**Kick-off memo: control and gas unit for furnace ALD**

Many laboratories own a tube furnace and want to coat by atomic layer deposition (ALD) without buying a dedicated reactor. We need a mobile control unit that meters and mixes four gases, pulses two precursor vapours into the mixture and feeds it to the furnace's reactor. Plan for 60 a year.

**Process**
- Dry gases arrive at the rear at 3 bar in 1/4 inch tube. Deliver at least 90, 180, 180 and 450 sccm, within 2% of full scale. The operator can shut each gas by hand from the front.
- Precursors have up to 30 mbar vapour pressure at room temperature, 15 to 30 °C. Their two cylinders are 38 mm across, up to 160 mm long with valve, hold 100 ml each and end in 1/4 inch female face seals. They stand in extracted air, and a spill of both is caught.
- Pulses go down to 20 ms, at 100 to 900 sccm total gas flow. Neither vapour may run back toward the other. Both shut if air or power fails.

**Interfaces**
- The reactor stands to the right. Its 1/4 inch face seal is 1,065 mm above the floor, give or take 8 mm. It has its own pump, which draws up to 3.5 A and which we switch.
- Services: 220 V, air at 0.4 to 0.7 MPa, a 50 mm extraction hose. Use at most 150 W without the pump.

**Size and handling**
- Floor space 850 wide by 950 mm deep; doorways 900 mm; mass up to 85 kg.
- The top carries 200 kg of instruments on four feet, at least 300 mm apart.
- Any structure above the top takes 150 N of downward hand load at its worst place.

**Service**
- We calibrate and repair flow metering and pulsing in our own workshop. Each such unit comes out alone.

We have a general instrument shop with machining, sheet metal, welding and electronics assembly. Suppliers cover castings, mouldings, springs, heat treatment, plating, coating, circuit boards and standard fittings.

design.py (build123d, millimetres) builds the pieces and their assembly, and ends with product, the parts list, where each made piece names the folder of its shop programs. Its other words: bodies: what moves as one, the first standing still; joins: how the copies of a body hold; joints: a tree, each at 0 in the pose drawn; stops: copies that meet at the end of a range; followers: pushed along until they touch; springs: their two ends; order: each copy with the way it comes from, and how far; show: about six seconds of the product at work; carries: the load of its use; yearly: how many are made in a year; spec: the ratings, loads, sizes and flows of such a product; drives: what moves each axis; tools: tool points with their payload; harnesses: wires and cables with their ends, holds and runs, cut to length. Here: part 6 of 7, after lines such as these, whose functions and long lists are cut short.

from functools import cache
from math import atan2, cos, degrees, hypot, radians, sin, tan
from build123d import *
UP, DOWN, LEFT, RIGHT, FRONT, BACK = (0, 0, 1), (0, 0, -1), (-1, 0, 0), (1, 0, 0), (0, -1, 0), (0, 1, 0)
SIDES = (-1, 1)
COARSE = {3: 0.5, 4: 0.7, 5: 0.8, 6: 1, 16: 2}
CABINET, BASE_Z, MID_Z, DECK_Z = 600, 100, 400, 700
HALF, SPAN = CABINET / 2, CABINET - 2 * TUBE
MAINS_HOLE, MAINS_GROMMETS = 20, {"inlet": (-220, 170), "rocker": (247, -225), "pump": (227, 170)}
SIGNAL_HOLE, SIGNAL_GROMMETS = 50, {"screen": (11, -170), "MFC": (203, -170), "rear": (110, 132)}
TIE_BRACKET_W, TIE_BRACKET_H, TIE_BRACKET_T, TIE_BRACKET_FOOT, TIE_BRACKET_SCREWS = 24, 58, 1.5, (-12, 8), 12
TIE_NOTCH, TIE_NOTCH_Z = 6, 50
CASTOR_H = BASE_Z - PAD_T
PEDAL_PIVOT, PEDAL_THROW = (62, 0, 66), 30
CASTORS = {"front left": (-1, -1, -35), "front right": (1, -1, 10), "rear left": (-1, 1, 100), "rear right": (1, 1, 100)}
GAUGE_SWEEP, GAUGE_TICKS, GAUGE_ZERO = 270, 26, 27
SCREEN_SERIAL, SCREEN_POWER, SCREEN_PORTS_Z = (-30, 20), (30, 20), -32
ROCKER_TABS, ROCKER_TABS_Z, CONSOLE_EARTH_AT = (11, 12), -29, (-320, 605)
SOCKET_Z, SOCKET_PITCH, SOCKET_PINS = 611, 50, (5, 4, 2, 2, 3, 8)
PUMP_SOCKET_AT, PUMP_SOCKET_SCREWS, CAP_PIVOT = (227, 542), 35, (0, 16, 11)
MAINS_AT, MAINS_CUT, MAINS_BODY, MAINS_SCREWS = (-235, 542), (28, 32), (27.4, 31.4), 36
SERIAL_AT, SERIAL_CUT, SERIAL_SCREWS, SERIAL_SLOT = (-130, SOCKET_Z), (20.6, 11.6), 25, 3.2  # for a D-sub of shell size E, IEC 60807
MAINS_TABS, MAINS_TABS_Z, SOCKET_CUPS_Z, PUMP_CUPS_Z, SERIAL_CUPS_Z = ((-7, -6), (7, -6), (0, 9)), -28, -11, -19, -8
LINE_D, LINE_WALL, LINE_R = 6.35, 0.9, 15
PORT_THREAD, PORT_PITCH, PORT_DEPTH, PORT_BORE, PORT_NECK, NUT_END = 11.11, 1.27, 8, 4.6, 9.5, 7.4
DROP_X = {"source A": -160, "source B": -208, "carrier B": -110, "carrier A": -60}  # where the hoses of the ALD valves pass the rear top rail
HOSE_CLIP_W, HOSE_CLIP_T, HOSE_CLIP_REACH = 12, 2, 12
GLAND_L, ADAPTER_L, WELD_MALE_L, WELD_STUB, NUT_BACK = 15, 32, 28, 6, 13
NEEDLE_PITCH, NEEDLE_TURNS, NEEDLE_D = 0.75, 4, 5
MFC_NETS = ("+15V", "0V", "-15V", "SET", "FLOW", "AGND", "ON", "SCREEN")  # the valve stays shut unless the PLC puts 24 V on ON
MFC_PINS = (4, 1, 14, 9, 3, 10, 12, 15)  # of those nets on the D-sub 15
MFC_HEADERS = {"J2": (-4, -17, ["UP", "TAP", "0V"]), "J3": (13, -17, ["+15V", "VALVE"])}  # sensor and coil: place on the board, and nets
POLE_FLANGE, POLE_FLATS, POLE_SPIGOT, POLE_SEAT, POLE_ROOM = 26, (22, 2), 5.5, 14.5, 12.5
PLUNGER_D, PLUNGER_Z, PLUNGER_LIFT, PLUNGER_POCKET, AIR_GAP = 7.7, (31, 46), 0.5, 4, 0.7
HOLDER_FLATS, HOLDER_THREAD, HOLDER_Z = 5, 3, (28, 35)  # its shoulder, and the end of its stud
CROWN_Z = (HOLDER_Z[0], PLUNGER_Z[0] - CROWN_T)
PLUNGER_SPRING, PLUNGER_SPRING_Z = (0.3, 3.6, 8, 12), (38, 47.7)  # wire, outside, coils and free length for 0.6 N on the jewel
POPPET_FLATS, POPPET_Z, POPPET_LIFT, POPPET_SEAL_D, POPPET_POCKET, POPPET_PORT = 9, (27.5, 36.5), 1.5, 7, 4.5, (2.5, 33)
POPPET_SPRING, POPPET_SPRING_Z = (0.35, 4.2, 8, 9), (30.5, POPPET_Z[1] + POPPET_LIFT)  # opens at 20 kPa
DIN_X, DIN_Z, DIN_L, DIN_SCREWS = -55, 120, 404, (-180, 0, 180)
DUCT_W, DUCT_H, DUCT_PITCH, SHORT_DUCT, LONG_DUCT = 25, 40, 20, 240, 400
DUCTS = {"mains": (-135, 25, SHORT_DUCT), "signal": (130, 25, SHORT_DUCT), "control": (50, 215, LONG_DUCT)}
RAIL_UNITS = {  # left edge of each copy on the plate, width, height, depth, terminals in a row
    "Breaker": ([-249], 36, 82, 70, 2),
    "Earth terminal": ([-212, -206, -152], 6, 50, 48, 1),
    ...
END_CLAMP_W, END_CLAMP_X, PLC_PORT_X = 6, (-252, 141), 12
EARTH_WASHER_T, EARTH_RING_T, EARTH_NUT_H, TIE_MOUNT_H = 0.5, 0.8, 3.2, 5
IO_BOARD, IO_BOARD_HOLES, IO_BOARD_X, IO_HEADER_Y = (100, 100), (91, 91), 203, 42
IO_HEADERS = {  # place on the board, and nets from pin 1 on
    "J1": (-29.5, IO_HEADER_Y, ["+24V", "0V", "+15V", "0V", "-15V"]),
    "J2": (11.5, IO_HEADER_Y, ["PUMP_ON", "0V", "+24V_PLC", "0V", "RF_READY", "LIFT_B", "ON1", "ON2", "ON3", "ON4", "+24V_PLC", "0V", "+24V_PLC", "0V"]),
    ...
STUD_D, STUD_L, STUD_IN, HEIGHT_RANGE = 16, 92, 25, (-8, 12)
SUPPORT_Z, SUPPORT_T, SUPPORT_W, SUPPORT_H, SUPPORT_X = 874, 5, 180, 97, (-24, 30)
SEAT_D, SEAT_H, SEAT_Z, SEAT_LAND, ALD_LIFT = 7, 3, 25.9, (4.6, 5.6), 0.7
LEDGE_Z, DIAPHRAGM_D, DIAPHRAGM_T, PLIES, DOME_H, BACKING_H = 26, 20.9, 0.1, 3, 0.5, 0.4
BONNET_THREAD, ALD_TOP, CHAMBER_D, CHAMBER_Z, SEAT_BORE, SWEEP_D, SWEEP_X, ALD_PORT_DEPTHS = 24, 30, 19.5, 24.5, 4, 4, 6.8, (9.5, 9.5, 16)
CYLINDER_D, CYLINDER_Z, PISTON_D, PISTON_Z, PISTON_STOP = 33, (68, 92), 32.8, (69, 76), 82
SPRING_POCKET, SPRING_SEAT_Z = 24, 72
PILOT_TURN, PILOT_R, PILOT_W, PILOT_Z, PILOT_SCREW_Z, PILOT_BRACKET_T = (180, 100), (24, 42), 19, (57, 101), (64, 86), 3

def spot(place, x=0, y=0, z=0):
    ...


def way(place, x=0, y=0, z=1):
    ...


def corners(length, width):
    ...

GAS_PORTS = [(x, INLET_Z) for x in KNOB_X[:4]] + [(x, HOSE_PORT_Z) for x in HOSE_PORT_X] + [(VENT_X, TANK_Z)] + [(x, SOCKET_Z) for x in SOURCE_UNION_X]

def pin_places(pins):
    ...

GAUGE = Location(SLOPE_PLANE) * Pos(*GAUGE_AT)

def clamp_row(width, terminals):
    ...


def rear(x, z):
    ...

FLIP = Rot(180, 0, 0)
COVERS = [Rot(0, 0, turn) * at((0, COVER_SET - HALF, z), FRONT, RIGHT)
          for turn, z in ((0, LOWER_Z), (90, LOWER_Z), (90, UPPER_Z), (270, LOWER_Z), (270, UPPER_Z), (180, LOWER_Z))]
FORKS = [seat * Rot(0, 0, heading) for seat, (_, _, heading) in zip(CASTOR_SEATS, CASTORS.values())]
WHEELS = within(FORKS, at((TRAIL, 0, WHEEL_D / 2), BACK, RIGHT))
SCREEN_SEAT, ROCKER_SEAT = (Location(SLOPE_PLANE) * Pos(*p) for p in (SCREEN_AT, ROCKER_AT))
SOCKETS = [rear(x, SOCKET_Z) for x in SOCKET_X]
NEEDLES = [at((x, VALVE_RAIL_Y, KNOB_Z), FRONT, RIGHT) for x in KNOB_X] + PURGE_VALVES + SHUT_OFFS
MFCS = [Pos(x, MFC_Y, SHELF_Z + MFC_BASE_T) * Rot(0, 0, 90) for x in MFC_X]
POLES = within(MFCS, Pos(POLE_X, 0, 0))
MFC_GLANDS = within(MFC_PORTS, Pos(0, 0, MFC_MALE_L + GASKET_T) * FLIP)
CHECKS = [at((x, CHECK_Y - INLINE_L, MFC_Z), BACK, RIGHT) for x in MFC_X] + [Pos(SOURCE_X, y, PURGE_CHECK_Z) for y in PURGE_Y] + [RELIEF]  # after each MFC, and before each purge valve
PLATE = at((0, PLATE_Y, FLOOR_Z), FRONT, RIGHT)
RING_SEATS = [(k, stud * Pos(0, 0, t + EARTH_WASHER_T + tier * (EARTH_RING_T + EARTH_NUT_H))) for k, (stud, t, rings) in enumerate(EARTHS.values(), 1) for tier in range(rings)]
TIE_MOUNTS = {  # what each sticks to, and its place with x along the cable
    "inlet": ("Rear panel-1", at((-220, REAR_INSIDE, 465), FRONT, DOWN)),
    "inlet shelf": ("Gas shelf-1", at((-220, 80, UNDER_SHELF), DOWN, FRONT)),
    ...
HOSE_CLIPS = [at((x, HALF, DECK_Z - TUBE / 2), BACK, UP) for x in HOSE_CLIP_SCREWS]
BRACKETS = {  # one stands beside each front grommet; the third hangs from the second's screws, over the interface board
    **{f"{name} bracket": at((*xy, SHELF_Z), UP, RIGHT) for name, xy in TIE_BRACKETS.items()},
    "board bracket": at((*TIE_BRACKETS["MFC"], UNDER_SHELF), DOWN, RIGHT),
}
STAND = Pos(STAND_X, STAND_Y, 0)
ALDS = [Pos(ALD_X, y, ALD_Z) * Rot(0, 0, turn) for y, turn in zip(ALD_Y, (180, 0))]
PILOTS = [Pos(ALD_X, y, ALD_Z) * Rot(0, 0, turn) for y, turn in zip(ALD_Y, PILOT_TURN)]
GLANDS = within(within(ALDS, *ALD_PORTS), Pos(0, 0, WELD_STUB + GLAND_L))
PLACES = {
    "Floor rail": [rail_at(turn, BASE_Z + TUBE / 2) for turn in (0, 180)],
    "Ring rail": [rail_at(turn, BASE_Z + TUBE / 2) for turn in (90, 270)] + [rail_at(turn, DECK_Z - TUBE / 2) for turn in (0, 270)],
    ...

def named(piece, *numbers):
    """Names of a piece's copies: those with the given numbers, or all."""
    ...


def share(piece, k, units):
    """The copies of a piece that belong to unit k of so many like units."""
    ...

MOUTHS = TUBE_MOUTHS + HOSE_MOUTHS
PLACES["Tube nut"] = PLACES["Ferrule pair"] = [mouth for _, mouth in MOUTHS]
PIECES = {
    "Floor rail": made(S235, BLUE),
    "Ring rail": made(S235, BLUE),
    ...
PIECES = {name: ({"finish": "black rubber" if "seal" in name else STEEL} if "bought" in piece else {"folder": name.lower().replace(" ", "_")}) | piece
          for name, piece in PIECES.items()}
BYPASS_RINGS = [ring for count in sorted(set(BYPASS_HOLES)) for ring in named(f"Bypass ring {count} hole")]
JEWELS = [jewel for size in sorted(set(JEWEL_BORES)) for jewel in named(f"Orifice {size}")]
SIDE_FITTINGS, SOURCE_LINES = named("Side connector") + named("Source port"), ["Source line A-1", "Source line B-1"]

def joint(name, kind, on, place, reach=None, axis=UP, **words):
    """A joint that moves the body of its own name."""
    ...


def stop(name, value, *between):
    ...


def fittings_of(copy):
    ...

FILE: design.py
CHANNELS, CONSOLE_VALVES, PULSE_VALVES = range(1, 5), range(1, 6), {1: "pulse A", 2: "pulse B"}
HAND_VALVES = {k: f"needle {k}" for k in CONSOLE_VALVES} | {6: "purge A", 7: "purge B", 8: "source A", 9: "source B"}
POPPETS = {k: f"check {k}" for k in range(1, 7)} | {7: "relief"}
POPPET_SPRINGS = named("Poppet spring") + named("Relief spring")
NUTS = ("front jack nut", "rear jack nut", "front lock nut", "rear lock nut")
NUT_TURN = 360 / COARSE[16]
NUT_RANGE = [NUT_TURN * mm for mm in HEIGHT_RANGE]
UNLOCKED = {name: NUT_RANGE[1] + 90 for name in NUTS[2:]}
STEM_PIECES = ("Valve stem", "Stem pad", "Piston", "Piston seal", "Stem seal")
HEAD = [copy for piece in list(PIECES)[list(PIECES).index("Support"):] if piece not in STEM_PIECES for copy in named(piece)]
HEAD += [f"{piece}-{k}" for copy in HEAD for k in fittings_of(copy) for piece in ("Tube nut", "Ferrule pair")]
HEAD += [mount for mount, (host, _) in zip(named("Tie mount"), TIE_MOUNTS.values()) if host in HEAD]

BODIES = {
    "frame": ["Floor rail-1"],
    "valve head": HEAD,
    **{name: [nut] for name, nut in zip(NUTS, named("Height nut"))},
    **{name: [copy for piece in STEM_PIECES for copy in share(piece, k - 1, 2)] for k, name in PULSE_VALVES.items()},
    **{name: [f"Needle-{k}", f"Knob-{k}", f"Knob screw-{k}"] for k, name in HAND_VALVES.items()},
    **{f"flow {k}": [f"{piece}-{k}" for piece in ("Plunger", "Hub spacer", "Tip holder", "Plunger tip")] for k in CHANNELS},
    **{name: [f"Poppet-{k}", f"Poppet seal-{k}"] for k, name in POPPETS.items()},
    "pointer": ["Gauge pointer-1"],
    "rocker": ["Rocker-1"],
    "socket cap": ["Pump socket cap-1"],
    **{f"{corner} swivel": [fork] for corner, fork in zip(CASTORS, named("Braked fork") + named("Castor fork"))},
    **{f"{corner} wheel": [f"Castor hub-{k}", f"Castor tyre-{k}"] for k, corner in enumerate(CASTORS, 1)},
    **{f"{corner} brake": [pedal] for corner, pedal in zip(CASTORS, named("Brake pedal"))},
}

JOINTS = [
    joint("valve head", "slide", "frame", STAND * Pos(0, 0, SUPPORT_Z), HEIGHT_RANGE),
    *[joint(name, "screw", "frame", place, NUT_RANGE, pitch=COARSE[16], after=UNLOCKED | other)
      for name, place, other in zip(NUTS, PLACES["Height nut"], ({NUTS[1]: NUT_RANGE[0]}, {NUTS[0]: NUT_RANGE[1]}))],
    *[joint(name, "screw", "frame", place, (0, 30 * NUT_TURN), pitch=COARSE[16], comes_out=True) for name, place in zip(NUTS[2:], PLACES["Height nut"][2:])],
    *[joint(name, "slide", "valve head", ALDS[k - 1] * Pos(0, 0, PISTON_Z[0]), (0, ALD_LIFT)) for k, name in PULSE_VALVES.items()],
    *[joint(name, "screw", "frame", NEEDLES[k - 1], (0, 360 * NEEDLE_TURNS), pitch=NEEDLE_PITCH) for k, name in HAND_VALVES.items()],
    *[joint(f"flow {k}", "slide", "frame", POLES[k - 1] * Pos(0, 0, sum(PLUNGER_Z) / 2), (0, PLUNGER_LIFT)) for k in CHANNELS],
    *[joint(name, "slide", "frame", CHECKS[k - 1] * Pos(0, 0, sum(POPPET_Z) / 2), (0, POPPET_LIFT), holds_by="load") for k, name in POPPETS.items()],  # gas opens them
    joint("pointer", "hinge", "frame", GAUGE, (-GAUGE_SWEEP / 2 - GAUGE_ZERO, GAUGE_SWEEP / 2 - GAUGE_ZERO), holds_by="load"),  # held by its Bourdon tube
    joint("rocker", "hinge", "frame", ROCKER_SEAT, (0, 24), RIGHT, holds_by=["Rocker housing-1", "Rocker-1"]),
    joint("socket cap", "hinge", "frame", rear(*PUMP_SOCKET_AT) * Pos(CAP_PIVOT), (0, 100), LEFT, holds_by=["Pump socket-1", "Pump socket cap-1"]),  # its spring shuts it
    *[joint(f"{corner} swivel", "hinge", "frame", fork * Pos(0, 0, CASTOR_H - 13)) for corner, fork in zip(CASTORS, FORKS)],
    *[joint(f"{corner} wheel", "hinge", f"{corner} swivel", wheel) for corner, wheel in zip(CASTORS, WHEELS)],
    *[joint(f"{corner} brake", "hinge", f"{corner} swivel", pedal, (PEDAL_THROW * (k - 2), PEDAL_THROW * (k - 1)), BACK, holds_by=[f"Braked fork-{k}", f"Brake pedal-{k}"])
      for k, (corner, pedal) in enumerate(zip(CASTORS, PLACES["Brake pedal"]), 1)],
]

STOPS = [
    *[stop(name, NUT_RANGE[0], f"Height nut-{k}", f"Stand column-{k}") for k, name in enumerate(NUTS[:2], 1)],
    *[stop(name, 0, f"Stem pad-{k}", f"Valve seat-{k}") for k, name in PULSE_VALVES.items()],  # with the diaphragm between them
    *[stop(name, ALD_LIFT, f"Piston-{k}", f"Actuator cap-{k}") for k, name in PULSE_VALVES.items()],
    *[stop(name, 0, f"Needle-{k}", f"Needle body-{k}") for k, name in HAND_VALVES.items()],
    *[stop(name, 360 * NEEDLE_TURNS, f"Needle-{k}", f"Packing washer-{k}") for k, name in HAND_VALVES.items()],
    *[stop(f"flow {k}", 0, f"Plunger tip-{k}", JEWELS[k - 1]) for k in CHANNELS],
    *[stop(f"flow {k}", PLUNGER_LIFT, f"Plunger-{k}", f"Pole tube-{k}") for k in CHANNELS],
    *[stop(name, 0, f"Poppet seal-{k}", f"Check inlet-{k}") for k, name in POPPETS.items()],
    *[stop(name, POPPET_LIFT, f"Poppet-{k}", f"Inline body-{k + 4}") for k, name in POPPETS.items()],
]

FOLLOWERS = [{"joint": "valve head", "between": ["Support-1", "Height nut-1"], "toward": -1}]

SPRINGS = [
    *[{"copy": f"Closing spring-{k}", "from": [name, spot(ALDS[k - 1], z=SPRING_SEAT_Z)], "to": ["valve head", spot(ALDS[k - 1], z=CYLINDER_Z[1])]}
      for k, name in PULSE_VALVES.items()],
    *[{"copy": f"Diaphragm-{k + 1}", "from": ["valve head", spot(ply, CHAMBER_D / 2, z=DIAPHRAGM_T)], "to": [PULSE_VALVES[k // PLIES + 1], spot(ply, z=DIAPHRAGM_T + DOME_H)]}
      for k, ply in enumerate(PLACES["Diaphragm"])],
    *[{"copy": f"Plunger spring-{k}", "from": [f"flow {k}", spot(POLES[k - 1], z=PLUNGER_SPRING_Z[0])], "to": ["frame", spot(POLES[k - 1], z=PLUNGER_SPRING_Z[1])]} for k in CHANNELS],
    *[{"copy": crown, "from": ["frame", spot(POLES[k - 1], POLE_ROOM / 2, z=z)], "to": [f"flow {k}", spot(POLES[k - 1], -HOLDER_FLATS / 2, z=z)]}
      for k in CHANNELS for crown, z in zip(share("Crown spring", k - 1, 4), CROWN_Z)],
    *[{"copy": spring, "from": [name, spot(valve, z=POPPET_SPRING_Z[0])], "to": ["frame", spot(valve, z=POPPET_SPRING_Z[1])]}
      for spring, name, valve in zip(POPPET_SPRINGS, POPPETS.values(), CHECKS)],
]

# Air on 855 mm2 of piston, less 28 mm2 of tail and 28 of stem, less the spring: 209 N at 0.5 MPa, 369 N at 0.7
# A cold coil's 295 ampere-turns pull a plunger with 2 N at its seat and 9 N at full lift; at 70 C, 1.4 N are left at the seat
DRIVES = [
    *[{"joint": name, "by": [f"Actuator housing-{k}", f"Piston-{k}"], "rated": 209, "peak": 369, "speed": 140, "brake": False} for k, name in PULSE_VALVES.items()],
    *[{"joint": f"flow {k}", "by": [f"Valve coil-{k}", f"Plunger-{k}"], "rated": 1.4, "peak": 9, "speed": 5, "brake": False} for k in CHANNELS],
]

SHOW = [
    {"move": {name: NUT_RANGE[1] for name in NUTS}, "seconds": 1},
    {"move": {name: 1080 for name in HAND_VALVES.values() if "purge" not in name}, "seconds": 1.5},
    {"move": {**{f"{valve} {k}": lift for valve, lift in (("flow", 0.4), ("check", 1)) for k in CHANNELS}, "pointer": -110}, "seconds": 1},
    *[{"move": {name: lift}, "seconds": 0.2} for _ in range(2) for name in PULSE_VALVES.values() for lift in (ALD_LIFT, 0)],
    {"move": {**{f"{valve} {k}": 0 for valve in ("flow", "check") for k in CHANNELS}, "pointer": 60}, "seconds": 1},
]


# ---------------------------------------------------------------- order of assembly

def put(what, side=None, travel=40):
    """One step: a copy, a group, a list of copies, or all copies of a piece."""
    names = what if isinstance(what, list) else named(what) if what in PLACES else [what]
    return {"put": names} | ({"from": list(side), "travel": travel} if side else {})


def via(what, *moves):
    """A step of several straight moves, from its place outward."""
    return put(what) | {"path": moves}


def along(what, travel=40, sense=1):
    """Steps that bring copies in along their own z axes, those of one direction together."""
    steps = {}
    for copy in put(what)["put"]:
        piece, _, k = copy.rpartition("-")
        steps.setdefault(tuple(round(v, 6) + 0 for v in way(PLACES[piece][int(k) - 1], z=sense)), []).append(copy)
    return [put(names, side, travel) for side, names in steps.items()]


def group(name, *steps):
    return {"group": name, "steps": list(steps)}


def nuts_and_ferrules(copy, sense=-1):
    """On a tube the nut goes first and the ferrules follow; on an open port it is the other way round."""
    return [step for piece in ("Ferrule pair", "Tube nut")[::sense] for step in along([f"{piece}-{k}" for k in fittings_of(copy)], 20, sense)]


def gland_with_nut(kind, k):
    return group(f"{kind} gland {k}", put(f"{kind} gland-{k}"), *along(f"{kind} nut-{k}", sense=-1))


def plumb(what, side, travel=25, *further):
    """Lines get their nuts and ferrules on the bench, and are then pushed home."""
    return [step for copy in put(what)["put"]
            for step in (group(copy.lower(), put(copy), *nuts_and_ferrules(copy)), via(f"@{copy.lower()}", [travel * v for v in side], *further))]


def tie_mounts(*hosts):
    return along([mount for mount, (host, _) in zip(named("Tie mount"), TIE_MOUNTS.values()) if host in hosts], 20)


def frame_steps():
    return [
        put("Floor rail-1"), put("Ring rail-1", RIGHT), put("Ring rail-2", LEFT), put("Floor rail-2", BACK), put("Castor pad", DOWN), put("Corner post", UP),
        put("Shelf rail-1", FRONT), put("Shelf rail-2", BACK), put("Side rail-1", RIGHT), put("Side rail-2", LEFT),
        put(["Ring rail-3", "Hose rail-1"], UP), put(["Ring rail-4", "Stand rail-1"], UP),
        group("soffit", put("Soffit"), put("Earth stud-3", BACK)), put("@soffit", UP), put("Deck bearer", UP), put("Deck beam", UP), *along("Cover strip"),
        *along("Post rivet nut"), *along("Tray rivet nut"), *along("Stand rivet nut"), *along("Clip rivet nut"), *tie_mounts("Shelf rail-1", "Deck bearer-1"),
        *[put([f"Castor plate-{k}", *BODIES[f"{corner} swivel"], *BODIES[f"{corner} wheel"], *BODIES.get(f"{corner} brake", [])], DOWN) for k, corner in enumerate(CASTORS, 1)],
        *[via(bolt, (0, 0, -10.2), way(fork, 0, 80 if (fork.inverse() * place).position.Y > 0 else -80, 0))
          for k, fork in enumerate(FORKS) for bolt, place in zip(share("Castor bolt", k, 4), PLACES["Castor bolt"][4 * k:])],
        group("floor", put("Floor"), *along(named("Tray clinch nut", 1, 2, 3))),
        via("@floor", (0, 0, 25), (0, -CABINET, 0)), *along("Tray washer-1"), *along(named("Tray screw", 1, 2, 3, 4)),
        group("gas shelf", put("Gas shelf"), *along(named("Tray clinch nut")[3:]), *along("Shelf clinch nut"),
              *along("Mains grommet"), *along("Rocker grommet"), *tie_mounts("Gas shelf-1")),
        via("@gas shelf", (0, 0, 25), (0, -CABINET, 0)),
        *along("Tray washer-2", 20), via(named("Tray screw", 5, 6), (0, 0, 20), (0, -60, 0)), *along("Tank stand"), *along("Tank stand screw"),
    ]


def rear_panel_steps():
    """The bulkhead unions follow the panel one at a time, each through its jam nut onto its tube."""
    return [
        group("rear panel", put("Rear panel"), put("Earth stud-2", BACK), *tie_mounts("Rear panel-1"),
              *[put([socket, insert], BACK) for n in sorted(set(SOCKET_PINS)) for socket, insert in zip(named(f"Socket {n} pin"), named(f"Insert {n} pin"))],
              *along("Socket nut"), put(["Pump socket-1", "Pump socket cap-1"], BACK), *along(["Mains inlet-1", "Serial socket-1", "Air regulator-1", "Exhaust spigot-1"]),
              *[step for piece in ("Flange screw", "Flange washer", "Flange nut", "Jack post", "Jack post nut", "Regulator screw", "Regulator nut", "Rear screw", "Rear nut")
                for step in along(piece)]),
        put("@rear panel", BACK, 140), put(named("Post shim", 5, 6, 7, 8), BACK), *along(named("Post screw", 5, 6, 7, 8), 20),
        via(named("Tray screw", 7, 8), (0, 0, 20), (0, 60, 0)),
        *[step for k in range(1, len(GAS_PORTS) + 1) for step in (via(f"Bulkhead nut-{k}", (0, -4, 0), (0, 0, 20), (0, -25, 0)), put(f"Bulkhead union-{k}", BACK))],
        *[step for union in named("Bulkhead union") for step in nuts_and_ferrules(union, 1)],
        put("Air tube", LEFT, 20), *along("Air coupling"), *along("Air splitter"),
    ]


def mfc_steps(k):
    def own(*pieces):
        return [step for piece in pieces for step in along(share(piece, k - 1, 4), 100)]
    board, inlet, outlet = PLACES["MFC board"][k - 1], 2 * k - 1, 2 * k
    return [
        group(f"carrier {k}", put(f"Board carrier-{k}"), *along(share("Lid clinch nut", k - 1, 4), 20), *along(share("MFC standoff", k - 1, 4), sense=-1)),
        group(f"plunger {k}", put(f"Plunger-{k}"), put(f"Crown spring-{2 * k}", DOWN), put([f"Hub spacer-{k}", f"Rim spacer-{k}"], DOWN),
              put(f"Crown spring-{2 * k - 1}", DOWN), put(f"Tip holder-{k}", DOWN), put(f"Plunger tip-{k}", DOWN), *own("Plunger spring")),
        group(f"pole {k}", put(f"Pole tube-{k}"), *own("Pole core"), put(f"@plunger {k}", DOWN), put(f"Rim retainer-{k}", DOWN)),
        group(f"nozzle {k}", put(f"MFC nozzle-{k}"), put(JEWELS[k - 1], UP), put(f"Nozzle shim-{k}", DOWN), put(f"Nozzle seal-{k}", DOWN)),
        *[group(f"connector {n}", put(f"MFC connector-{n}"), *along(f"Connector seal-{n}", sense=-1)) for n in (inlet, outlet)],
        group(f"coil {k}", put(f"Bobbin-{k}"), put(f"Valve coil-{k}") | {"in_place": "wound"}),
        group(f"MFC {k}", put(f"MFC body-{k}"), put(BYPASS_RINGS[k - 1], FRONT, 60), put(f"@connector {inlet}", FRONT), put(f"@connector {outlet}", BACK), *own("Pole seal"),
              put(f"@nozzle {k}", UP), put(f"@pole {k}", UP), *own("Flux washer"), put(f"@coil {k}", UP), *own("Coil can", "Coil washer", "Coil nut", "Sensor seal", "Flow sensor"),
              put(f"@carrier {k}", UP), *own("Sensor screw"), via(f"MFC board-{k}", way(board), (0, 0, -1.5), way(board, z=60)),
              *own("MFC board screw", "MFC sleeve", "MFC lid", "Lid screw"), put(f"MFC base-{k}", DOWN), *own("MFC foot screw"), *along(share("MFC gasket", k - 1, 4), sense=-1)),
        via(f"@MFC {k}", (0, 0, 95), (0, 110, 0), (CABINET, 0, 0)) | {"aside": {f"MFC nut-{n}": way(MFC_GLANDS[n - 1], z=-NUT_BACK) for n in (inlet, outlet)}},
        *along(share("MFC base screw", k - 1, 4), 20),
    ]


def inline_unit(inlet, k, flow, *inside, welded=()):
    """A filter or check valve is closed and given its nut on the bench."""
    return group(inlet.lower(), put(inlet), *welded, put(f"Inline seal-{k}", flow), *[put(copy, flow) for copy in inside], put(f"Inline body-{k}", flow), *nuts_and_ferrules(inlet))


def check_valve(k, *welded):
    return [group(f"poppet {k}", put(f"Poppet-{k}"), *along(f"Poppet seal-{k}", sense=-1)),
            inline_unit(f"Check inlet-{k}", k + 4, way(CHECKS[k - 1]), f"@poppet {k}", POPPET_SPRINGS[k - 1], welded=welded)]


def needle_valve(k, *lines):
    """A hand valve is packed, and given what goes on its side port, on the bench."""
    return group(f"needle valve {k}", put(f"Needle body-{k}"), *along(SIDE_FITTINGS[k - 1]),
                 *[step for piece in ("Needle", "Packing washer", "Packing", "Packing gland") for step in along(f"{piece}-{k}", 60)], *lines)


def knob_steps(*valves):
    return [step for piece in ("Panel nut", "Gland nut", "Knob", "Knob screw") for step in along(named(piece, *valves))]


def source_steps(k):
    """One source's purge valve with its check valve, its shut-off valve, and the welded line that joins them."""
    return [
        *check_valve(k + 4, put(f"Purge bend-{k}", DOWN), *nuts_and_ferrules(f"Purge bend-{k}")),
        needle_valve(k + 5, *plumb(f"Purge stub-{k}", DOWN), put(f"@check inlet-{k + 4}", DOWN)), needle_valve(k + 7),
        group(f"source line {k}", put(f"Source tee-{k}"), put(f"Source stub-{k}", LEFT), put(f"Purge link-{k}", BACK), put(SOURCE_LINES[k - 1], RIGHT),
              *[step for tube in (f"Source stub-{k}", f"Purge link-{k}", SOURCE_LINES[k - 1]) for step in nuts_and_ferrules(tube)]),
    ]


def rack_steps():
    """The rack is plumbed on the bench, and slides in from the left onto the purge ports."""
    return [
        *source_steps(1), *source_steps(2),
        group("source rack", put("Source trough"), put("Rack cheek-1", FRONT), put("Rack cheek-2", BACK), put("Rack panel", UP),
              put("Source clip", LEFT), *along("Source clip screw", 60), *along("Source clip nut"),
              *[step for k in (8, 6, 9, 7) for step in (put(f"@needle valve {k}", RIGHT, 100), *knob_steps(k))],
              put("@source line 2", RIGHT), put("@source line 1", RIGHT), put("Source gasket", DOWN), put("Source cap", DOWN)),
        put("@source rack", LEFT, HALF), *along("Rack screw", 20),
    ]


def gas_train_steps():
    """From the console's lines rearward, one joint at a time. Each MFC drops in between two face seals, and lifts out alone."""
    sideways = (0, 0, 100), (CABINET, 0, 0)
    return [
        *[via(bracket, *sideways) for bracket in named("Tie bracket", 1, 2)], *along("Tie bracket-3"), via("Bracket screw", *sideways), *along("Bracket nut"),
        group("tank", put("Tank shell"), *along("Tank baffle"), *along("Tank cap"), *along("Tank connector"), *plumb("Tank stub", LEFT), put("Union cross-2", LEFT),
              *plumb("Purge header", FRONT), put("Union tee", FRONT)),
        put("@tank", LEFT, CABINET), put("U bolt", UP, 100), *along("U bolt nut", 12),
        *plumb("Inner feed line", FRONT, 12, *sideways), *plumb("Outer feed line", FRONT, 12, *sideways),
        *[step for k in CHANNELS for step in (gland_with_nut("MFC", 2 * k), *check_valve(k, put(f"@MFC gland {2 * k}", FRONT)), via(f"@check inlet-{k}", (0, -12, 0), *sideways))],
        *[step for k in CHANNELS for step in mfc_steps(k)], *plumb("Gauge line", FRONT, 12, (-40, 0, 0), (0, 100, 0), (-200, 0, 0)),
        *[step for k in CHANNELS for step in (inline_unit(f"Filter inlet-{k}", k, FRONT, f"Filter disc-{k}"), put(f"@filter inlet-{k}", BACK))],
        group("cross", put("Union cross-1"), *plumb("Carrier bend", LEFT), *plumb("Carrier stub", BACK), *plumb("Pressure sensor", RIGHT)), put("@cross", BACK),
        *check_valve(7), put("@check inlet-7", BACK), *plumb("Vent line", BACK),
        put(["Gauge case-1", "Gauge dial-1", "Gauge pointer-1", "Gauge gasket-1", "Gauge window-1"], way(GAUGE), 70), *along("Gauge screw"), via("Gauge nut", way(GAUGE, z=-35), (0, 250, 0)),
        *rack_steps(),
    ]


def console_steps():
    out = way(GAUGE)
    valves = [needle_valve(k, put(f"@{line.lower()}", RIGHT, 25)) for k, line in zip(CONSOLE_VALVES, named("Meter line") + named("Return line"))]
    return [
        *[step for k, line in enumerate(named("Meter line")) for step in
          (gland_with_nut("MFC", 2 * k + 1), group(line.lower(), put(line), put(f"@MFC gland {2 * k + 1}", BACK), *nuts_and_ferrules(line)))],
        group("return line-1", put("Return line"), *nuts_and_ferrules("Return line-1")), *valves,
        group("console", put("Console skin"), put("Console cheek", LEFT), put("Earthed cheek", RIGHT), put("Earth stud-4", RIGHT), put("Valve rail", BACK, 140),
              *tie_mounts("Earthed cheek-1"), *along("Knob bezel"),
              *[put(f"@needle valve {k}", BACK, 160) for k in CONSOLE_VALVES], *knob_steps(*CONSOLE_VALVES),
              put(["Screen case-1", "Screen fascia-1", "Screen glass-1"], out),
              *[via(share("Screen clamp", k, 2), way(GAUGE, 0, -6 * s, 0), way(GAUGE, z=-32), (0, 200, 0)) for k, s in enumerate(SIDES)],
              put(["Rocker housing-1", "Rocker-1"], out), *plumb("Inlet line", BACK, 12, (0, 0, -10), (0, CABINET, 0)),
              *plumb("Mixture line", BACK, 12, (0, 0, 40), (0, CABINET, 0))),
        put("@console", FRONT, CABINET), put(named("Post shim", 1, 2, 3, 4), BACK),
        *[via(share("Post screw", k, 4), (-20 * s, 0, 0), (0, 120, 0), (100 * s, 0, 0)) for k, s in enumerate(SIDES)],
    ]


def electrical_steps():
    units = [copy for unit in (*RAIL_UNITS, "End clamp") for copy in named(unit)]
    into_console, behind_rack = ((-20, 0, 0), (0, 160, 0), (100, 0, 0)), ((0, -100, 0), (-200, 0, 0))
    return [
        group("electrics", put("Electrical plate"), put("Interface standoff", BACK), put("Rail clinch nut", BACK),
              put("Earth stud-1", BACK), put("Earth washer-1", FRONT), *tie_mounts("Electrical plate-1"),
              *along("DIN rail"), *along("Short duct"), *along("Long duct"), *along("Rail screw", 60), *[put(unit, FRONT, 120) for unit in units],
              *along("Interface board"), *along("Interface screw"), put("Earth nut-1", FRONT), *along("Short duct lid"), *along("Long duct lid")),
        via("@electrics", (0, 0, 5), (CABINET, 0, 0)), *along("Plate screw"),
        via("Earth washer-2", *behind_rack), *along("Earth washer-3", 20), via("Earth washer-4", *into_console),
        *[via(nut, *behind_rack) for nut in named("Earth nut", 2, 3, 4)], *along("Earth nut-5", 20), via("Earth nut-6", *into_console),
        *along(["Rocker boot-1", "Pump boot-1", "Inlet boot-1"], 25, -1), *along(["Screen grommet-1", "MFC grommet-1", "Rear grommet-1"], 8),
    ]


def ald_steps(k):
    def own(*pieces, sense=1):
        return [step for piece in pieces for step in along(share(piece, k - 1, 2), 60, sense)]
    glands = range(3 * k - 2, 3 * k + 1)
    return [
        *[gland_with_nut("Seal", n) for n in glands],
        group(f"piston {k}", put(f"Piston-{k}"), *own("Piston seal"), put(f"Stem seal-{2 * k - 1}", DOWN), put(f"Stem seal-{2 * k}", UP)),
        group(f"actuator {k}", put(f"Bonnet-{k}"), *own("Bonnet nut"), *own("Actuator lock nut", sense=-1), *own("Lift shim", "Actuator housing"), put(f"@piston {k}", UP, 60),
              *own("Valve stem", "Stem pad", sense=-1), *own("Closing spring", "Actuator cap", "Pilot bracket", "Cap screw", "Banjo elbow"),
              put(f"Pilot valve-{k}", way(PILOTS[k - 1], *RIGHT)), *own("Pilot screw", "Inlet elbow", "Pilot plug"), *(along("Lift sensor") + along("Sensor lock nut") if k == 2 else [])),
        group(f"ALD valve {k}", put(f"ALD body-{k}"), *[put(f"@Seal gland {n}", way(GLANDS[n - 1])) for n in glands],
              *own("Valve seat"), *[put(ply, UP) for ply in share("Diaphragm", k - 1, 2)], put(f"@actuator {k}", UP), *own("ALD base", sense=-1), *own("ALD foot screw"),
              *along(named("Seal gasket", k, k + 2) + named("Restrictor gasket", 3 - k), 20), *along(named("Seal adapter", k, 5 - k), sense=-1),
              *[step for adapter in named("Seal adapter", k, 5 - k) for step in nuts_and_ferrules(adapter, 1)]),
        via(f"@ALD valve {k}", (-NUT_BACK, 0, 0), (0, 0, 150)),
    ]


def stand_steps():
    return [
        group("deck", put("Deck"), put("Deck stud", UP), *along("Deck clinch nut")), put("@deck", UP),
        *[via(piece, (0, 0, -40), (CABINET, 0, 0)) for piece in ("Deck washer", "Deck nut")],
        group("stand foot", put("Stand foot"), *along("Stand column"), put("Height stud", UP), *along(named("Height nut", 1, 2), 60)),
        put("@stand foot", UP), *along("Foot screw"), *along("Furnace screw"),
        group("support", put("Support"), *along("Support clinch nut"), *along("Guide sleeve"), put("Gusset-1", FRONT), put("Gusset-2", BACK),
              put("Upright", UP, 100), *along("Upright screw")),
        put("@support", UP, 60), *along(named("Height nut", 3, 4)),
        group("arm", put("Arm"), put("Arm doubler", DOWN), put("Arm end plate", RIGHT), *along("Arm clinch nut", 60)), put("@arm", LEFT), *along("Arm screw"),
        *along("Valve plate"), *along("Valve plate screw"), *along("Thumb screw", 12), *tie_mounts("Valve plate-1"),
        group("manifold", put("Manifold tee"), put("Manifold stub", LEFT), put("Manifold bend", FRONT), put("Manifold riser", RIGHT), put("Seal weld end", LEFT),
              put("Reactor outlet", RIGHT)),
        put("@manifold", LEFT), put("Outlet nut", RIGHT), *ald_steps(1), *ald_steps(2), via("ALD base screw", (0, 0, 20), (-150, 0, 0)),
    ]


ORDER = [
    *frame_steps(), *console_steps(), *gas_train_steps(), *rear_panel_steps(), *electrical_steps(), *stand_steps(), *along("Hose clip"), *along("Hose clip screw"),
    *[via(cover, (0, 0, 1), way(place, z=40)) for cover, place in zip(named("Cover") + named("Vent cover"), COVERS)], *along("Cover washer"), *along("Cover screw"),
]


# ---------------------------------------------------------------- hoses and cables

def end(copy, by, place, z=0):
    return {"on": copy, "by": by, "at": spot(place, z=z), "out": way(place)}


def nut_end(fitting):
    k = fittings_of(fitting)[-1]
    return end(f"Tube nut-{k}", "fitting", MOUTHS[k - 1][1], NUT_END)


def hose(name, kind, d, first, last, *run, **holds):
    return {"name": name, "ends": {"a": first, "b": last}, "holds": holds, "runs": [["a", *run, "b"]],
            "cables": [{"kind": kind, "d": d, "from": "a", "to": "b"}]}


def rear_plug(socket):
    pins = SOCKET_PINS[socket]
    return end(f"Socket {pins} pin-1", f"M12 {pins}", SOCKETS[socket], 9) | {"row": RIGHT}


def coil_leads(k):
    return end(f"Pilot valve-{k}", "lead", PILOTS[k - 1] * Pos(sum(PILOT_R) / 2, 0, PILOT_Z[0]) * FLIP)


def inline_plugs(kind, place, heading, row, first, second):
    """A plug pair on the valve head: the ends of the first and of the second harness. heading: from the first on to the second."""
    return [{"by": kind, "body": "valve head", "at": place, "out": [sense * v for v in heading], "row": row, "mates": mate}
            for sense, mate in zip(SIDES, (second, first))]


def clipped(name):
    k = list(DROP_X).index(name)
    return {name: {"by": f"Hose clip-{k + 1}", "at": spot(HOSE_CLIPS[k], 0, -HOSE_CLIP_REACH, LINE_D / 2 + HOSE_CLIP_T), "along": DOWN}}


# Colour of a single wire and its amps, by the start of its net's name
NETS = {"PE": ("green-yellow", 0), "L_": ("brown", 4.5), "N_": ("blue", 4.5), "+24V": ("red", 0.8), "0V": ("black", 0.8), "+15V": ("orange", 0.7),
        "-15V": ("violet", 0.1), "AGND": ("grey", 0.01), "PILOT": ("white", 0.1), "PUMP": ("yellow", 0.04), "SET": ("yellow", 0.01), "": ("white", 0.01)}
SIGNAL_CORES = ("white", "brown", "green", "yellow", "grey", "pink", "blue")  # DIN 47100
TOP_ROW, BOTTOM_ROW, DUCT_AXIS = 1, -1, 22


def net_style(net):
    return next(style for start, style in NETS.items() if net.startswith(start))


def wires(first, last, nets, mm2):
    """Single wires between two ends, from the pins named onward."""
    (a, i), (b, j) = ((end.split(".") + ["1"])[:2] for end in (first, last))
    return [[net, f"{a}.{int(i) + k}", f"{b}.{int(j) + k}", f"{mm2} mm2 {net_style(net)[0]}", net_style(net)[1]] for k, net in enumerate(nets)]


def cable(kind, d, first, last, nets, amps, colours=SIGNAL_CORES, first_pins=range(1, 8), last_pins=range(1, 8), drain=None):
    """drain: the two pins that take the drain wire of its screen, in a black sleeve."""
    cores = [[net, str(a), str(b), colour, min(amps, net_style(net)[1])] for net, a, b, colour in zip(nets, first_pins, last_pins, colours)]
    return {"kind": f"{len(nets)}x{kind} cable", "d": d, "from": first, "to": last, "cores": cores + ([["SCREEN", *map(str, drain), "black", 0]] if drain else [])}


def outside_cable(name, kind, d, nets, first, last, *run):
    return {"name": name, "ends": {"a": first, "b": last}, "runs": [["a", *run, "b"]], "cables": [cable(kind, d, "a", "b", nets, 0.1)]}


def clamps(copy, row, first=1, count=1):
    """Neighbouring screw terminals of a rail unit."""
    piece, _, k = copy.rpartition("-")
    _, width, height, depth, terminals = RAIL_UNITS[piece]
    x = sum(clamp_row(width, terminals)[first - 1:first - 1 + count]) / count
    return {"on": copy, "by": "ferrule", "at": spot(PLACES[piece][int(k) - 1], x, row * height / 2, depth - 24), "out": (0, 0, row), "row": RIGHT, "pitch": width / terminals}


def header(ref):
    return {"board": "Interface board-1", "ref": ref}

def header_nets(ref, first, count):
    return IO_HEADERS[ref][2][first - 1:first - 1 + count]


def contacts(copy, by, place, z, pins):
    """Tabs or solder cups on the back of a panel part."""
    middle = [sum(values) / len(pins) for values in zip(*pins.values())]
    return end(copy, by, place * Pos(*middle, z) * FLIP) | {"pins": {str(pin): spot(place, *xy, z) for pin, xy in pins.items()}}


def ring(seat, out):
    stud, place = RING_SEATS[seat - 1]
    return {"on": f"Earth stud-{stud}", "by": "ring M4", "at": spot(place), "out": out, "row": way(place)}


def strip(point, heading):
    return {"by": "strip", "at": point, "along": heading}


def breakout(point, heading):
    return {"at": point, "along": heading}


def ties(d, *names):
    """Ties on the mounts named, round a bundle d across."""
    return {name: {"tie": f"Tie mount-{list(TIE_MOUNTS).index(name) + 1}", "at": spot(TIE_MOUNTS[name][1], z=TIE_MOUNT_H + d / 2 + 0.2),
                   "along": way(TIE_MOUNTS[name][1], *RIGHT)} for name in names}


def bracket_tie(d, name):
    return {name: {"tie": f"Tie bracket-{list(BRACKETS).index(name) + 1}", "at": spot(BRACKETS[name], 0, TIE_BRACKET_FOOT[0] - d / 2 - 0.2, TIE_NOTCH_Z), "along": DOWN}}


def dressed(*via, **words):
    """A run that the fitter bends by hand along its points, and cuts to suit."""
    steps = [step for item in via[:-1] for step in ([item, 0] if isinstance(item, str) else [item])]
    return {"via": [*steps, via[-1]], "dressed": True, **words}


def ducted(name, duct, copy, ends, links):
    """Wires on the electrical plate: from each end through the nearest slot, and along the duct."""
    middle, level, length = DUCTS[duct]
    slots = [middle + DUCT_PITCH * k - length / 2 for k in range(1, length // DUCT_PITCH)]
    side, branches = 1 if level < DIN_Z else -1, {}
    for key, place in ends.items():
        x = IO_BOARD_X + IO_HEADERS[key][0] if "board" in place else place["at"][0]
        branches.setdefault(min(slots, key=lambda slot: abs(slot - x)), []).append(key)
    stations = {x: f"slot {slots.index(x) + 1}" for x in sorted(branches)[1:-1]}
    holds = {hold: breakout(spot(PLATE, x, level, DUCT_AXIS), RIGHT) for x, hold in stations.items()}
    runs = [dressed(a, b) | {"in": copy} for a, b in zip(holds, list(holds)[1:])]
    for x, keys in branches.items():
        onward = [stations[x]] if x in stations else [spot(PLATE, x, level, DUCT_AXIS), stations[min(stations, key=lambda other: abs(other - x))]]
        runs += [dressed(key, spot(PLATE, x, level + side * DUCT_W, DUCT_AXIS), *onward) for key in keys]
    return {"name": name, "after": "Interface screw-5", "ends": ends, "holds": holds, "runs": runs, "wires": [wire for link in links for wire in wires(*link)]}


def from_header(ref, first, count, last, mm2):
    return f"{ref}.{first}", last, header_nets(ref, first, count), mm2


def mfc_leads(k, unit, ref, start, length, colours, amps, **plug):
    """From an MFC's coil or sensor up to its board."""
    return {"name": f"{unit} leads {k}", "after": f"MFC board screw-{4 * k}",
            "ends": {"unit": end(f"{unit}-{k}", "lead", MFCS[k - 1] * Pos(*start)) | {"row": BACK}, "board": {"board": f"MFC board-{k}", "ref": ref, **plug}},
            "runs": [["unit", length, "board"]],
            "wires": [[net, f"unit.{pin}", f"board.{pin}", f"AWG28 {colour}", amps] for pin, (net, colour) in enumerate(zip(MFC_HEADERS[ref][2], colours), 1)]}


def shelf_hole(grommet, z):
    """A point on the axis of a grommet."""
    return (*(MAINS_GROMMETS | SIGNAL_GROMMETS)[grommet], z)


def socket_cups(k, count):
    pins = SOCKET_PINS[k]
    copy = f"Socket {pins} pin-{SOCKET_PINS[:k + 1].count(pins)}"
    return contacts(copy, "solder", SOCKETS[k], SOCKET_CUPS_Z, dict(enumerate(pin_places(pins)[:count], 1)))


RS485, VALVE_B_NETS = ("A", "B", "GND"), header_nets("J11", 7, 5)
PLATE_HARNESSES = [
    ducted("Mains wiring", "mains", "Short duct-1", {
        "breaker": clamps("Breaker-1", BOTTOM_ROW, 1, 2), "fused L": clamps("Terminal-1", BOTTOM_ROW), "fused N": clamps("Terminal-2", BOTTOM_ROW),
        "live": clamps("Live terminal-1", BOTTOM_ROW, 1, 3), "neutral": clamps("Neutral terminal-1", BOTTOM_ROW, 1, 2), "pump": clamps("Terminal-3", BOTTOM_ROW),
        "earth 24": clamps("Earth terminal-2", BOTTOM_ROW), "earth 15": clamps("Earth terminal-3", BOTTOM_ROW), "relay": clamps("Pump relay-1", BOTTOM_ROW, 1, 2),
        "supply 24": clamps("Control supply-1", BOTTOM_ROW, 1, 3), "supply 15": clamps("Analogue supply-1", BOTTOM_ROW, 1, 3),
    }, [(first, last, [net], 0.75) for net, first, last in (
        ("L_FUSED", "breaker.1", "fused L"), ("N_FUSED", "breaker.2", "fused N"), ("L_ON", "live.1", "relay.1"), ("L_PUMP", "relay.2", "pump"),
        ("L_ON", "live.2", "supply 24.3"), ("N_ON", "neutral.1", "supply 24.2"), ("PE", "earth 24", "supply 24.1"),
        ("L_ON", "live.3", "supply 15.3"), ("N_ON", "neutral.2", "supply 15.2"), ("PE", "earth 15", "supply 15.1"))]),
    ducted("Control wiring", "control", "Long duct-1", {
        "J1": header("J1"), "J2": header("J2"), "supply 24": clamps("Control supply-1", TOP_ROW, 1, 2), "supply 15": clamps("Analogue supply-1", TOP_ROW, 1, 3),
        "relay": clamps("Pump relay-1", TOP_ROW, 1, 2), "PLC": clamps("PLC-1", TOP_ROW, 1, 8),
        "inputs": clamps("Analogue input module-1", TOP_ROW, 1, 2), "outputs": clamps("Analogue output module-1", TOP_ROW, 3, 2),
    }, [from_header("J1", 1, 2, "supply 24", 0.5), from_header("J1", 3, 3, "supply 15", 0.5), from_header("J2", 1, 2, "relay", 0.5),
        from_header("J2", 3, 8, "PLC", 0.5), from_header("J2", 11, 2, "inputs", 0.5), from_header("J2", 13, 2, "outputs", 0.5)]),
    ducted("Signal wiring", "signal", "Short duct-2", {
        "J3": header("J3"), "J4": header("J4"), "J5": header("J5"), "PLC": clamps("PLC-1", BOTTOM_ROW, 8, 4),
        "inputs": clamps("Analogue input module-1", BOTTOM_ROW, 1, 7), "outputs": clamps("Analogue output module-1", BOTTOM_ROW, 1, 6),
    }, [from_header("J3", 1, 4, "PLC", 0.25), from_header("J4", 1, 7, "inputs", 0.25), from_header("J5", 1, 6, "outputs", 0.25)]),
]


def earth_lead(name, after, first, last, *run):
    return {"name": name, "after": after, "ends": {"a": first, "b": last}, "runs": [["a", *run, "b"]], "wires": wires("a", "b", ["PE"], 1.5)}


def mains_cable(name, after, d, top, foot, tails, route, cores):
    """A sheathed cable, stripped at top and foot. tails: each end, and the length of its bared cores; the earth core is the slackest."""
    ends = {key: place for part in tails for key, (place, _) in part.items()}
    nets, colours, firsts, lasts = zip(*cores)
    return {"name": name, "after": after, "ends": {"top": top, "foot": foot, **ends}, "holds": ties(d, *[item for item in route["via"] if item in TIE_MOUNTS]),
            "runs": [route, *[[stripped, length, key] for stripped, part in zip(("top", "foot"), tails) for key, (_, length) in part.items()]],
            "cables": [cable("0.75", d, "top", "foot", nets, 4.5, colours)],
            "wires": [[net, f"{stripped}.{k}", pin, f"0.75 mm2 {colour}", net_style(net)[1]]
                      for stripped, pins in (("top", firsts), ("foot", lasts)) for k, (net, colour, pin) in enumerate(zip(nets, colours, pins), 1)]}


MAINS_HARNESSES = [
    earth_lead("Plate earth", "Interface screw-5", ring(1, RIGHT), clamps("Earth terminal-1", BOTTOM_ROW), 55),
    earth_lead("Inlet earth", "Earth washer-2", contacts("Mains inlet-1", "spade 6.3", rear(*MAINS_AT), MAINS_TABS_Z, {1: MAINS_TABS[2]}), ring(2, (-3, 0, 1)),
               110, (-222, 128, 562), (-204, 160, 582)),
    earth_lead("Frame earth", "Earth nut-2", ring(3, (1, 0, 3)), ring(5, DOWN), 100),
    mains_cable("Inlet cable", "Earth nut-3", 5.7, strip((-220, 180, 490), DOWN), strip((-220, -88, 338), DOWN),
                ({"tabs": (contacts("Mains inlet-1", "spade 6.3", rear(*MAINS_AT), MAINS_TABS_Z, dict(enumerate(MAINS_TABS[:2], 1))), 100), "stud": (ring(4, (-1, 0, -1)), 135)},
                 {"breaker": (clamps("Breaker-1", TOP_ROW, 1, 2), 44), "earth": (clamps("Earth terminal-1", TOP_ROW), 72)}),
                dressed("top", "inlet", (-220, 180, 450), shelf_hole("inlet", 428), shelf_hole("inlet", 385), (-220, 125, 385), (-220, 96, 407),
                        "inlet shelf", (-220, 60, 407), (-220, 5, 375), "inlet plate", (-220, -88, 375), "foot"),
                [("L_IN", "brown", "tabs.1", "breaker.1"), ("N_IN", "blue", "tabs.2", "breaker.2"), ("PE", "green-yellow", "stud.1", "earth.1")]),
    mains_cable("Rocker cable", "Earth nut-5", 7, strip((258, -303, 533), (0, 1, -1)), strip((-188, -82, 335), DOWN),
                ({"tabs": (contacts("Rocker housing-1", "spade 6.3", ROCKER_SEAT, ROCKER_TABS_Z, dict(zip((1, 3, 2, 4), corners(*ROCKER_TABS)))), 68), "stud": (ring(6, DOWN), 78)},
                 {"fused L": (clamps("Terminal-1", TOP_ROW), 60), "fused N": (clamps("Terminal-2", TOP_ROW), 60), "live": (clamps("Live terminal-1", TOP_ROW), 60),
                  "neutral": (clamps("Neutral terminal-1", TOP_ROW), 65), "earth": (clamps("Earth terminal-2", TOP_ROW), 70)}),
                {"via": ["top", 18, "rocker", 275, (258, -275, 505), shelf_hole("rocker", 455), shelf_hole("rocker", 390), (205, -245, 378), (165, -261, MID_Z - 3),
                         "rocker 1", 131, "rocker 2", 131, "rocker 3", 134, (-180, -245, MID_Z), "rocker shelf", 122, (-188, -95, 395), "foot"]},
                [("L_FUSED", "brown", "tabs.1", "fused L.1"), ("N_FUSED", "blue", "tabs.2", "fused N.1"), ("L_ON", "black", "tabs.3", "live.1"),
                 ("N_ON", "grey", "tabs.4", "neutral.1"), ("PE", "green-yellow", "stud.1", "earth.1")]),
    mains_cable("Pump cable", "Earth nut-6", 5.7, strip((227, 180, 495), DOWN), strip((-157, -80, 335), DOWN),
                ({"socket": (contacts("Pump socket-1", "solder", rear(*PUMP_SOCKET_AT), PUMP_CUPS_Z, dict(enumerate(pin_places(3)[:2], 1))), 66),
                  "socket earth": (contacts("Pump socket-1", "solder", rear(*PUMP_SOCKET_AT), PUMP_CUPS_Z, {1: pin_places(3)[2]}), 78)},
                 {"live": (clamps("Terminal-3", TOP_ROW), 60), "neutral": (clamps("Neutral terminal-1", TOP_ROW, 2), 60), "earth": (clamps("Earth terminal-3", TOP_ROW), 66)}),
                dressed("top", "pump", (227, 180, 450), shelf_hole("pump", 428), shelf_hole("pump", 383), (182, 172, 383), (151, 172, 407),
                        "pump 1", "pump 2", "pump 3", (-157, 172, 407), "pump shelf", (-157, 60, 407), (-157, 0, 375), "pump plate", (-157, -80, 375), "foot"),
                [("L_PUMP", "brown", "socket.1", "live.1"), ("N_ON", "blue", "socket.2", "neutral.1"), ("PE", "green-yellow", "socket earth.1", "earth.1")]),
]

# Screens are earthed by their drain wires: on the boards through a plated screw hole, at the PLC by its port's screen terminal.
# That of the touch screen's cable is clamped in the metal hoods of its two D-subs
SIGNAL_HARNESSES = [
    {"name": "MFC cables", "after": "Earth nut-6",
     "ends": {**{f"J{5 + k}": header(f"J{5 + k}") | {"keyed": "numbered sleeves"} for k in CHANNELS},
              **{f"plug {k}": {"board": f"MFC board-{k}", "ref": "J1", "out": UP, "keyed": "numbered sleeves"} for k in CHANNELS}},
     "holds": ties(5, "MFC 1") | ties(8.5, "MFC 2") | ties(10.4, "MFC 3", "MFC turn") | bracket_tie(12, "MFC bracket")
              | {"drop": breakout((*SIGNAL_GROMMETS["MFC"], 580), DOWN), "fan": breakout((*SIGNAL_GROMMETS["MFC"], 330), DOWN)},
     "runs": [*[[f"plug {k}", 145, f"MFC {k}"] for k in CHANNELS[:3]], ["plug 4", 140, (175, -196, 625), "drop"], dressed("MFC 1", "MFC 2", "MFC 3", "MFC turn"),
              {"via": ["MFC turn", 145, "drop", 120, "MFC bracket", 143, "fan"], "cover": "ties"}, *[["fan", 148, f"J{5 + k}"] for k in CHANNELS]],
     "cables": [cable("0.14 screened", 5, f"J{5 + k}", f"plug {k}", [*header_nets(f"J{5 + k}", 1, 3), f"SET{k}>SET", f"FLOW{k}>FLOW", "AGND", f"ON{k}>ON"], 0.2,
                      last_pins=MFC_PINS, drain=(len(MFC_NETS), MFC_PINS[-1])) for k in CHANNELS]},
    {"name": "Screen cables", "after": "Earth nut-6",
     "ends": {"serial": end("Screen case-1", "D-sub 9", SCREEN_SEAT * Pos(*SCREEN_SERIAL, SCREEN_PORTS_Z) * FLIP) | {"row": RIGHT},
              "power": end("Screen case-1", "pluggable 5.08 2", SCREEN_SEAT * Pos(*SCREEN_POWER, SCREEN_PORTS_Z) * FLIP) | {"row": RIGHT},
              "PLC": end("PLC-1", "D-sub 9", PLACES["PLC"][0] * Pos(PLC_PORT_X, 0), RAIL_UNITS["PLC"][3] + 2) | {"row": RIGHT},
              "supply": clamps("Control supply-1", TOP_ROW, 3, 2)},
     "holds": bracket_tie(9.2, "screen bracket") | {"upper": breakout((15, -215, 545), (0, 3, -1)), "lower": breakout((11, -170, 365), DOWN)},
     "runs": [["serial", 95, "upper"], ["power", 120, "upper"], ["upper", 120, "screen bracket", 110, "lower"], ["lower", 140, "PLC"], ["lower", 148, "supply"]],
     "cables": [cable("0.14 screened", 4.2, "PLC", "serial", [f"SCREEN_{line}" for line in RS485], 0.01, first_pins=(1, 2, 5), last_pins=(1, 2, 5)),
                cable("0.5", 5, "supply", "power", ["+24V", "0V"], 0.3, ("red", "black"))]},
    {"name": "Rear cables", "after": "Earth nut-6",
     "ends": {"vacuum": socket_cups(0, 5), "RF": socket_cups(1, 4), "thermocouple": socket_cups(3, 2), "valve A": socket_cups(4, 2), "valve B": socket_cups(5, 5),
              "RS485": contacts("Serial socket-1", "solder", rear(*SERIAL_AT), SERIAL_CUPS_Z, {pin: (2.77 * (pin - 3), 1.4) for pin in (1, 2, 3, 5)}),
              "pressure": end("Pressure sensor-1", "M12 5", PLACES["Pressure sensor"][0], 70) | {"row": UP},
              "J10": header("J10"), "J11": header("J11"),
              "PLC": clamps("PLC-1", TOP_ROW, 9, 4), "inputs": clamps("Analogue input module-1", TOP_ROW, 5, 2)},
     "holds": ties(4.2, "serial") | ties(9.2, "valves", "sockets") | ties(13.2, "rear") | ties(14.2, "rear shelf", "rear plate") | bracket_tie(12.2, "board bracket")
              | {"drop": breakout((110, 160, 430), (0, -1, -2))},
     "runs": [["vacuum", 142, "sockets"], ["RF", 125, "sockets"], ["sockets", 84, "rear"], ["thermocouple", 150, "rear"], ["valve A", 125, "valves"],
              ["valve B", 135, "valves"], ["RS485", 140, "serial"], dressed("serial", "valves"), ["valves", 88, "rear", 66, "drop", 98, "rear shelf", 100, "rear plate"], ["pressure", 100, "drop"],
              ["rear plate", 148, "board bracket", 115, "J10"], ["board bracket", 115, "J11"], ["rear plate", 150, "inputs"],
              dressed("rear plate", (124, -60, 379), (31, -91, 372), "PLC")],
     "cables": [cable("0.14 screened", 4.4, "J10", "pressure", header_nets("J10", 1, 4), 0.02, last_pins=(1, 3, 4, 2), drain=(5, 5)),
                cable("0.14 screened", 4.4, "J10", "vacuum", header_nets("J10", 6, 4), 0.1, first_pins=range(6, 10), drain=(10, 5)),
                cable("0.25", 4.8, "J11", "RF", header_nets("J11", 1, 4), 0.05),
                cable("0.25", 4.2, "J11", "valve A", header_nets("J11", 5, 2), 0.1, first_pins=(5, 6)),
                cable("0.25", 4.8, "J11", "valve B", VALVE_B_NETS, 0.1, first_pins=range(7, 12)),
                cable("0.22 type K compensating", 4, "inputs", "thermocouple", ["TC+", "TC-"], 0.01, ("green", "white")),
                cable("0.14 screened", 4.2, "PLC", "RS485", [f"HOST_{line}" for line in RS485], 0.01, last_pins=(1, 2, 5), drain=(4, 3))]},
]

# Supplies and loads
#   220 V AC, 0.5 A without the pump: inlet (T6.3A), Inlet cable, breaker (6 A), Rocker cable to the two-pole rocker and back, live and neutral terminals;
#     from there Mains wiring to both supplies and to the relay, and Pump cable to the pump socket (4 A)
#   Earth: inlet to the rear panel's stud; from there to the frame and, by the Inlet cable, to the earth terminals; from these to plate, supplies, console and pump socket;
#     covers, floor, shelf and deck by serrated washers to the frame's masked threads; the stand, which carries 24 V only, by its four foot screws
#   24 V DC, 2.5 A, from the 60 W supply: screen 0.3 A (Screen cables), and the interface board (Control wiring), which fuses
#     1.1 A for the PLC and its modules (0.45 A) and the relay's coil (0.04 A), and 0.75 A for all that the Rear cables reach
#   +15 and -15 V DC, 1 A each, from the 30 W supply: four MFCs, 0.2 A each, by the interface board and the MFC cables
#   Setpoints, flows, line pressure and the reactor's vacuum gauge, 0 to 5 V: analogue modules, Signal wiring, interface board, MFC and Rear cables
#   MFC valves free or shut, 2 mA each: PLC outputs, Control wiring, interface board, MFC cables
#   Pilot valves A and B, 0.1 A each: PLC outputs, drivers on the interface board, Rear cables, the last two round sockets, Pilot cables A and B
#   RF generator on and ready, thermocouple, RS485: Rear cables; the third round socket is a spare
#   MFC coils, 0.125 A, and flow sensors: each MFC's own board, by its coil and sensor leads
#   Lift sensor of valve B: its lead, the branch of Pilot lead B, Pilot cable B, pins 3 to 5 of the last socket, Rear cables, interface board, Control wiring, PLC input
PTFE_HOSE, PILOT_HOSE = "white PTFE hose", "white PU hose"
VALVE_B_PLUGS = inline_plugs("JST SM 5", (181, 62, 1002), (0, -1, 1), (1, 3, 3), "Pilot cable B.b", "Pilot lead B.a")
SENSOR_PLUGS = inline_plugs("JST SM 3", (168, -133, 1183), (3, 0, 4), BACK, "Lift sensor lead.b", "Pilot lead B.sensor")
HARNESSES = [
    hose("Source hose A", PTFE_HOSE, LINE_D, nut_end("Bulkhead union-8"), nut_end("Seal adapter-1"), 135, "source A",
         600, (-120, 298, 755), (-20, 240, 805), (55, 195, 860), (110, 157, 935), (147, 125, 1015), (159, 85, 1048), **clipped("source A")),
    hose("Source hose B", PTFE_HOSE, LINE_D, nut_end("Bulkhead union-9"), nut_end("Seal adapter-2"), 134, "source B",
         1010, (-205, 310, 770), (-190, 288, 875), (-155, 220, 985), (-105, 120, 1026), (-30, -30, 1035), (50, -195, 1041), (80, -232, 1043), (120, -242, 1046), (150, -226, 1049),
         **clipped("source B")),
    hose("Carrier hose B", PTFE_HOSE, LINE_D, nut_end("Bulkhead union-5"), nut_end("Seal adapter-3"),
         520, (-90, 315, 480), (-20, 355, 490), (50, 350, 600), (45, 342, 700), (5, 336, 718), "loop", 385, (-60, 352, 650), (-62, 372, 580), (-88, 350, 540), (-110, 318, 585), "carrier B",
         755, (-110, 310, 770), (-112, 298, 860), (-113, 265, 965), (-90, 195, 1015), (-30, 50, 1031), (28, -90, 1046), (55, -116, 1050),
         loop={"tie": "Air tube-1", "at": (-25, 334.4, 712), "along": (-2, 0, -1)}, **clipped("carrier B")),
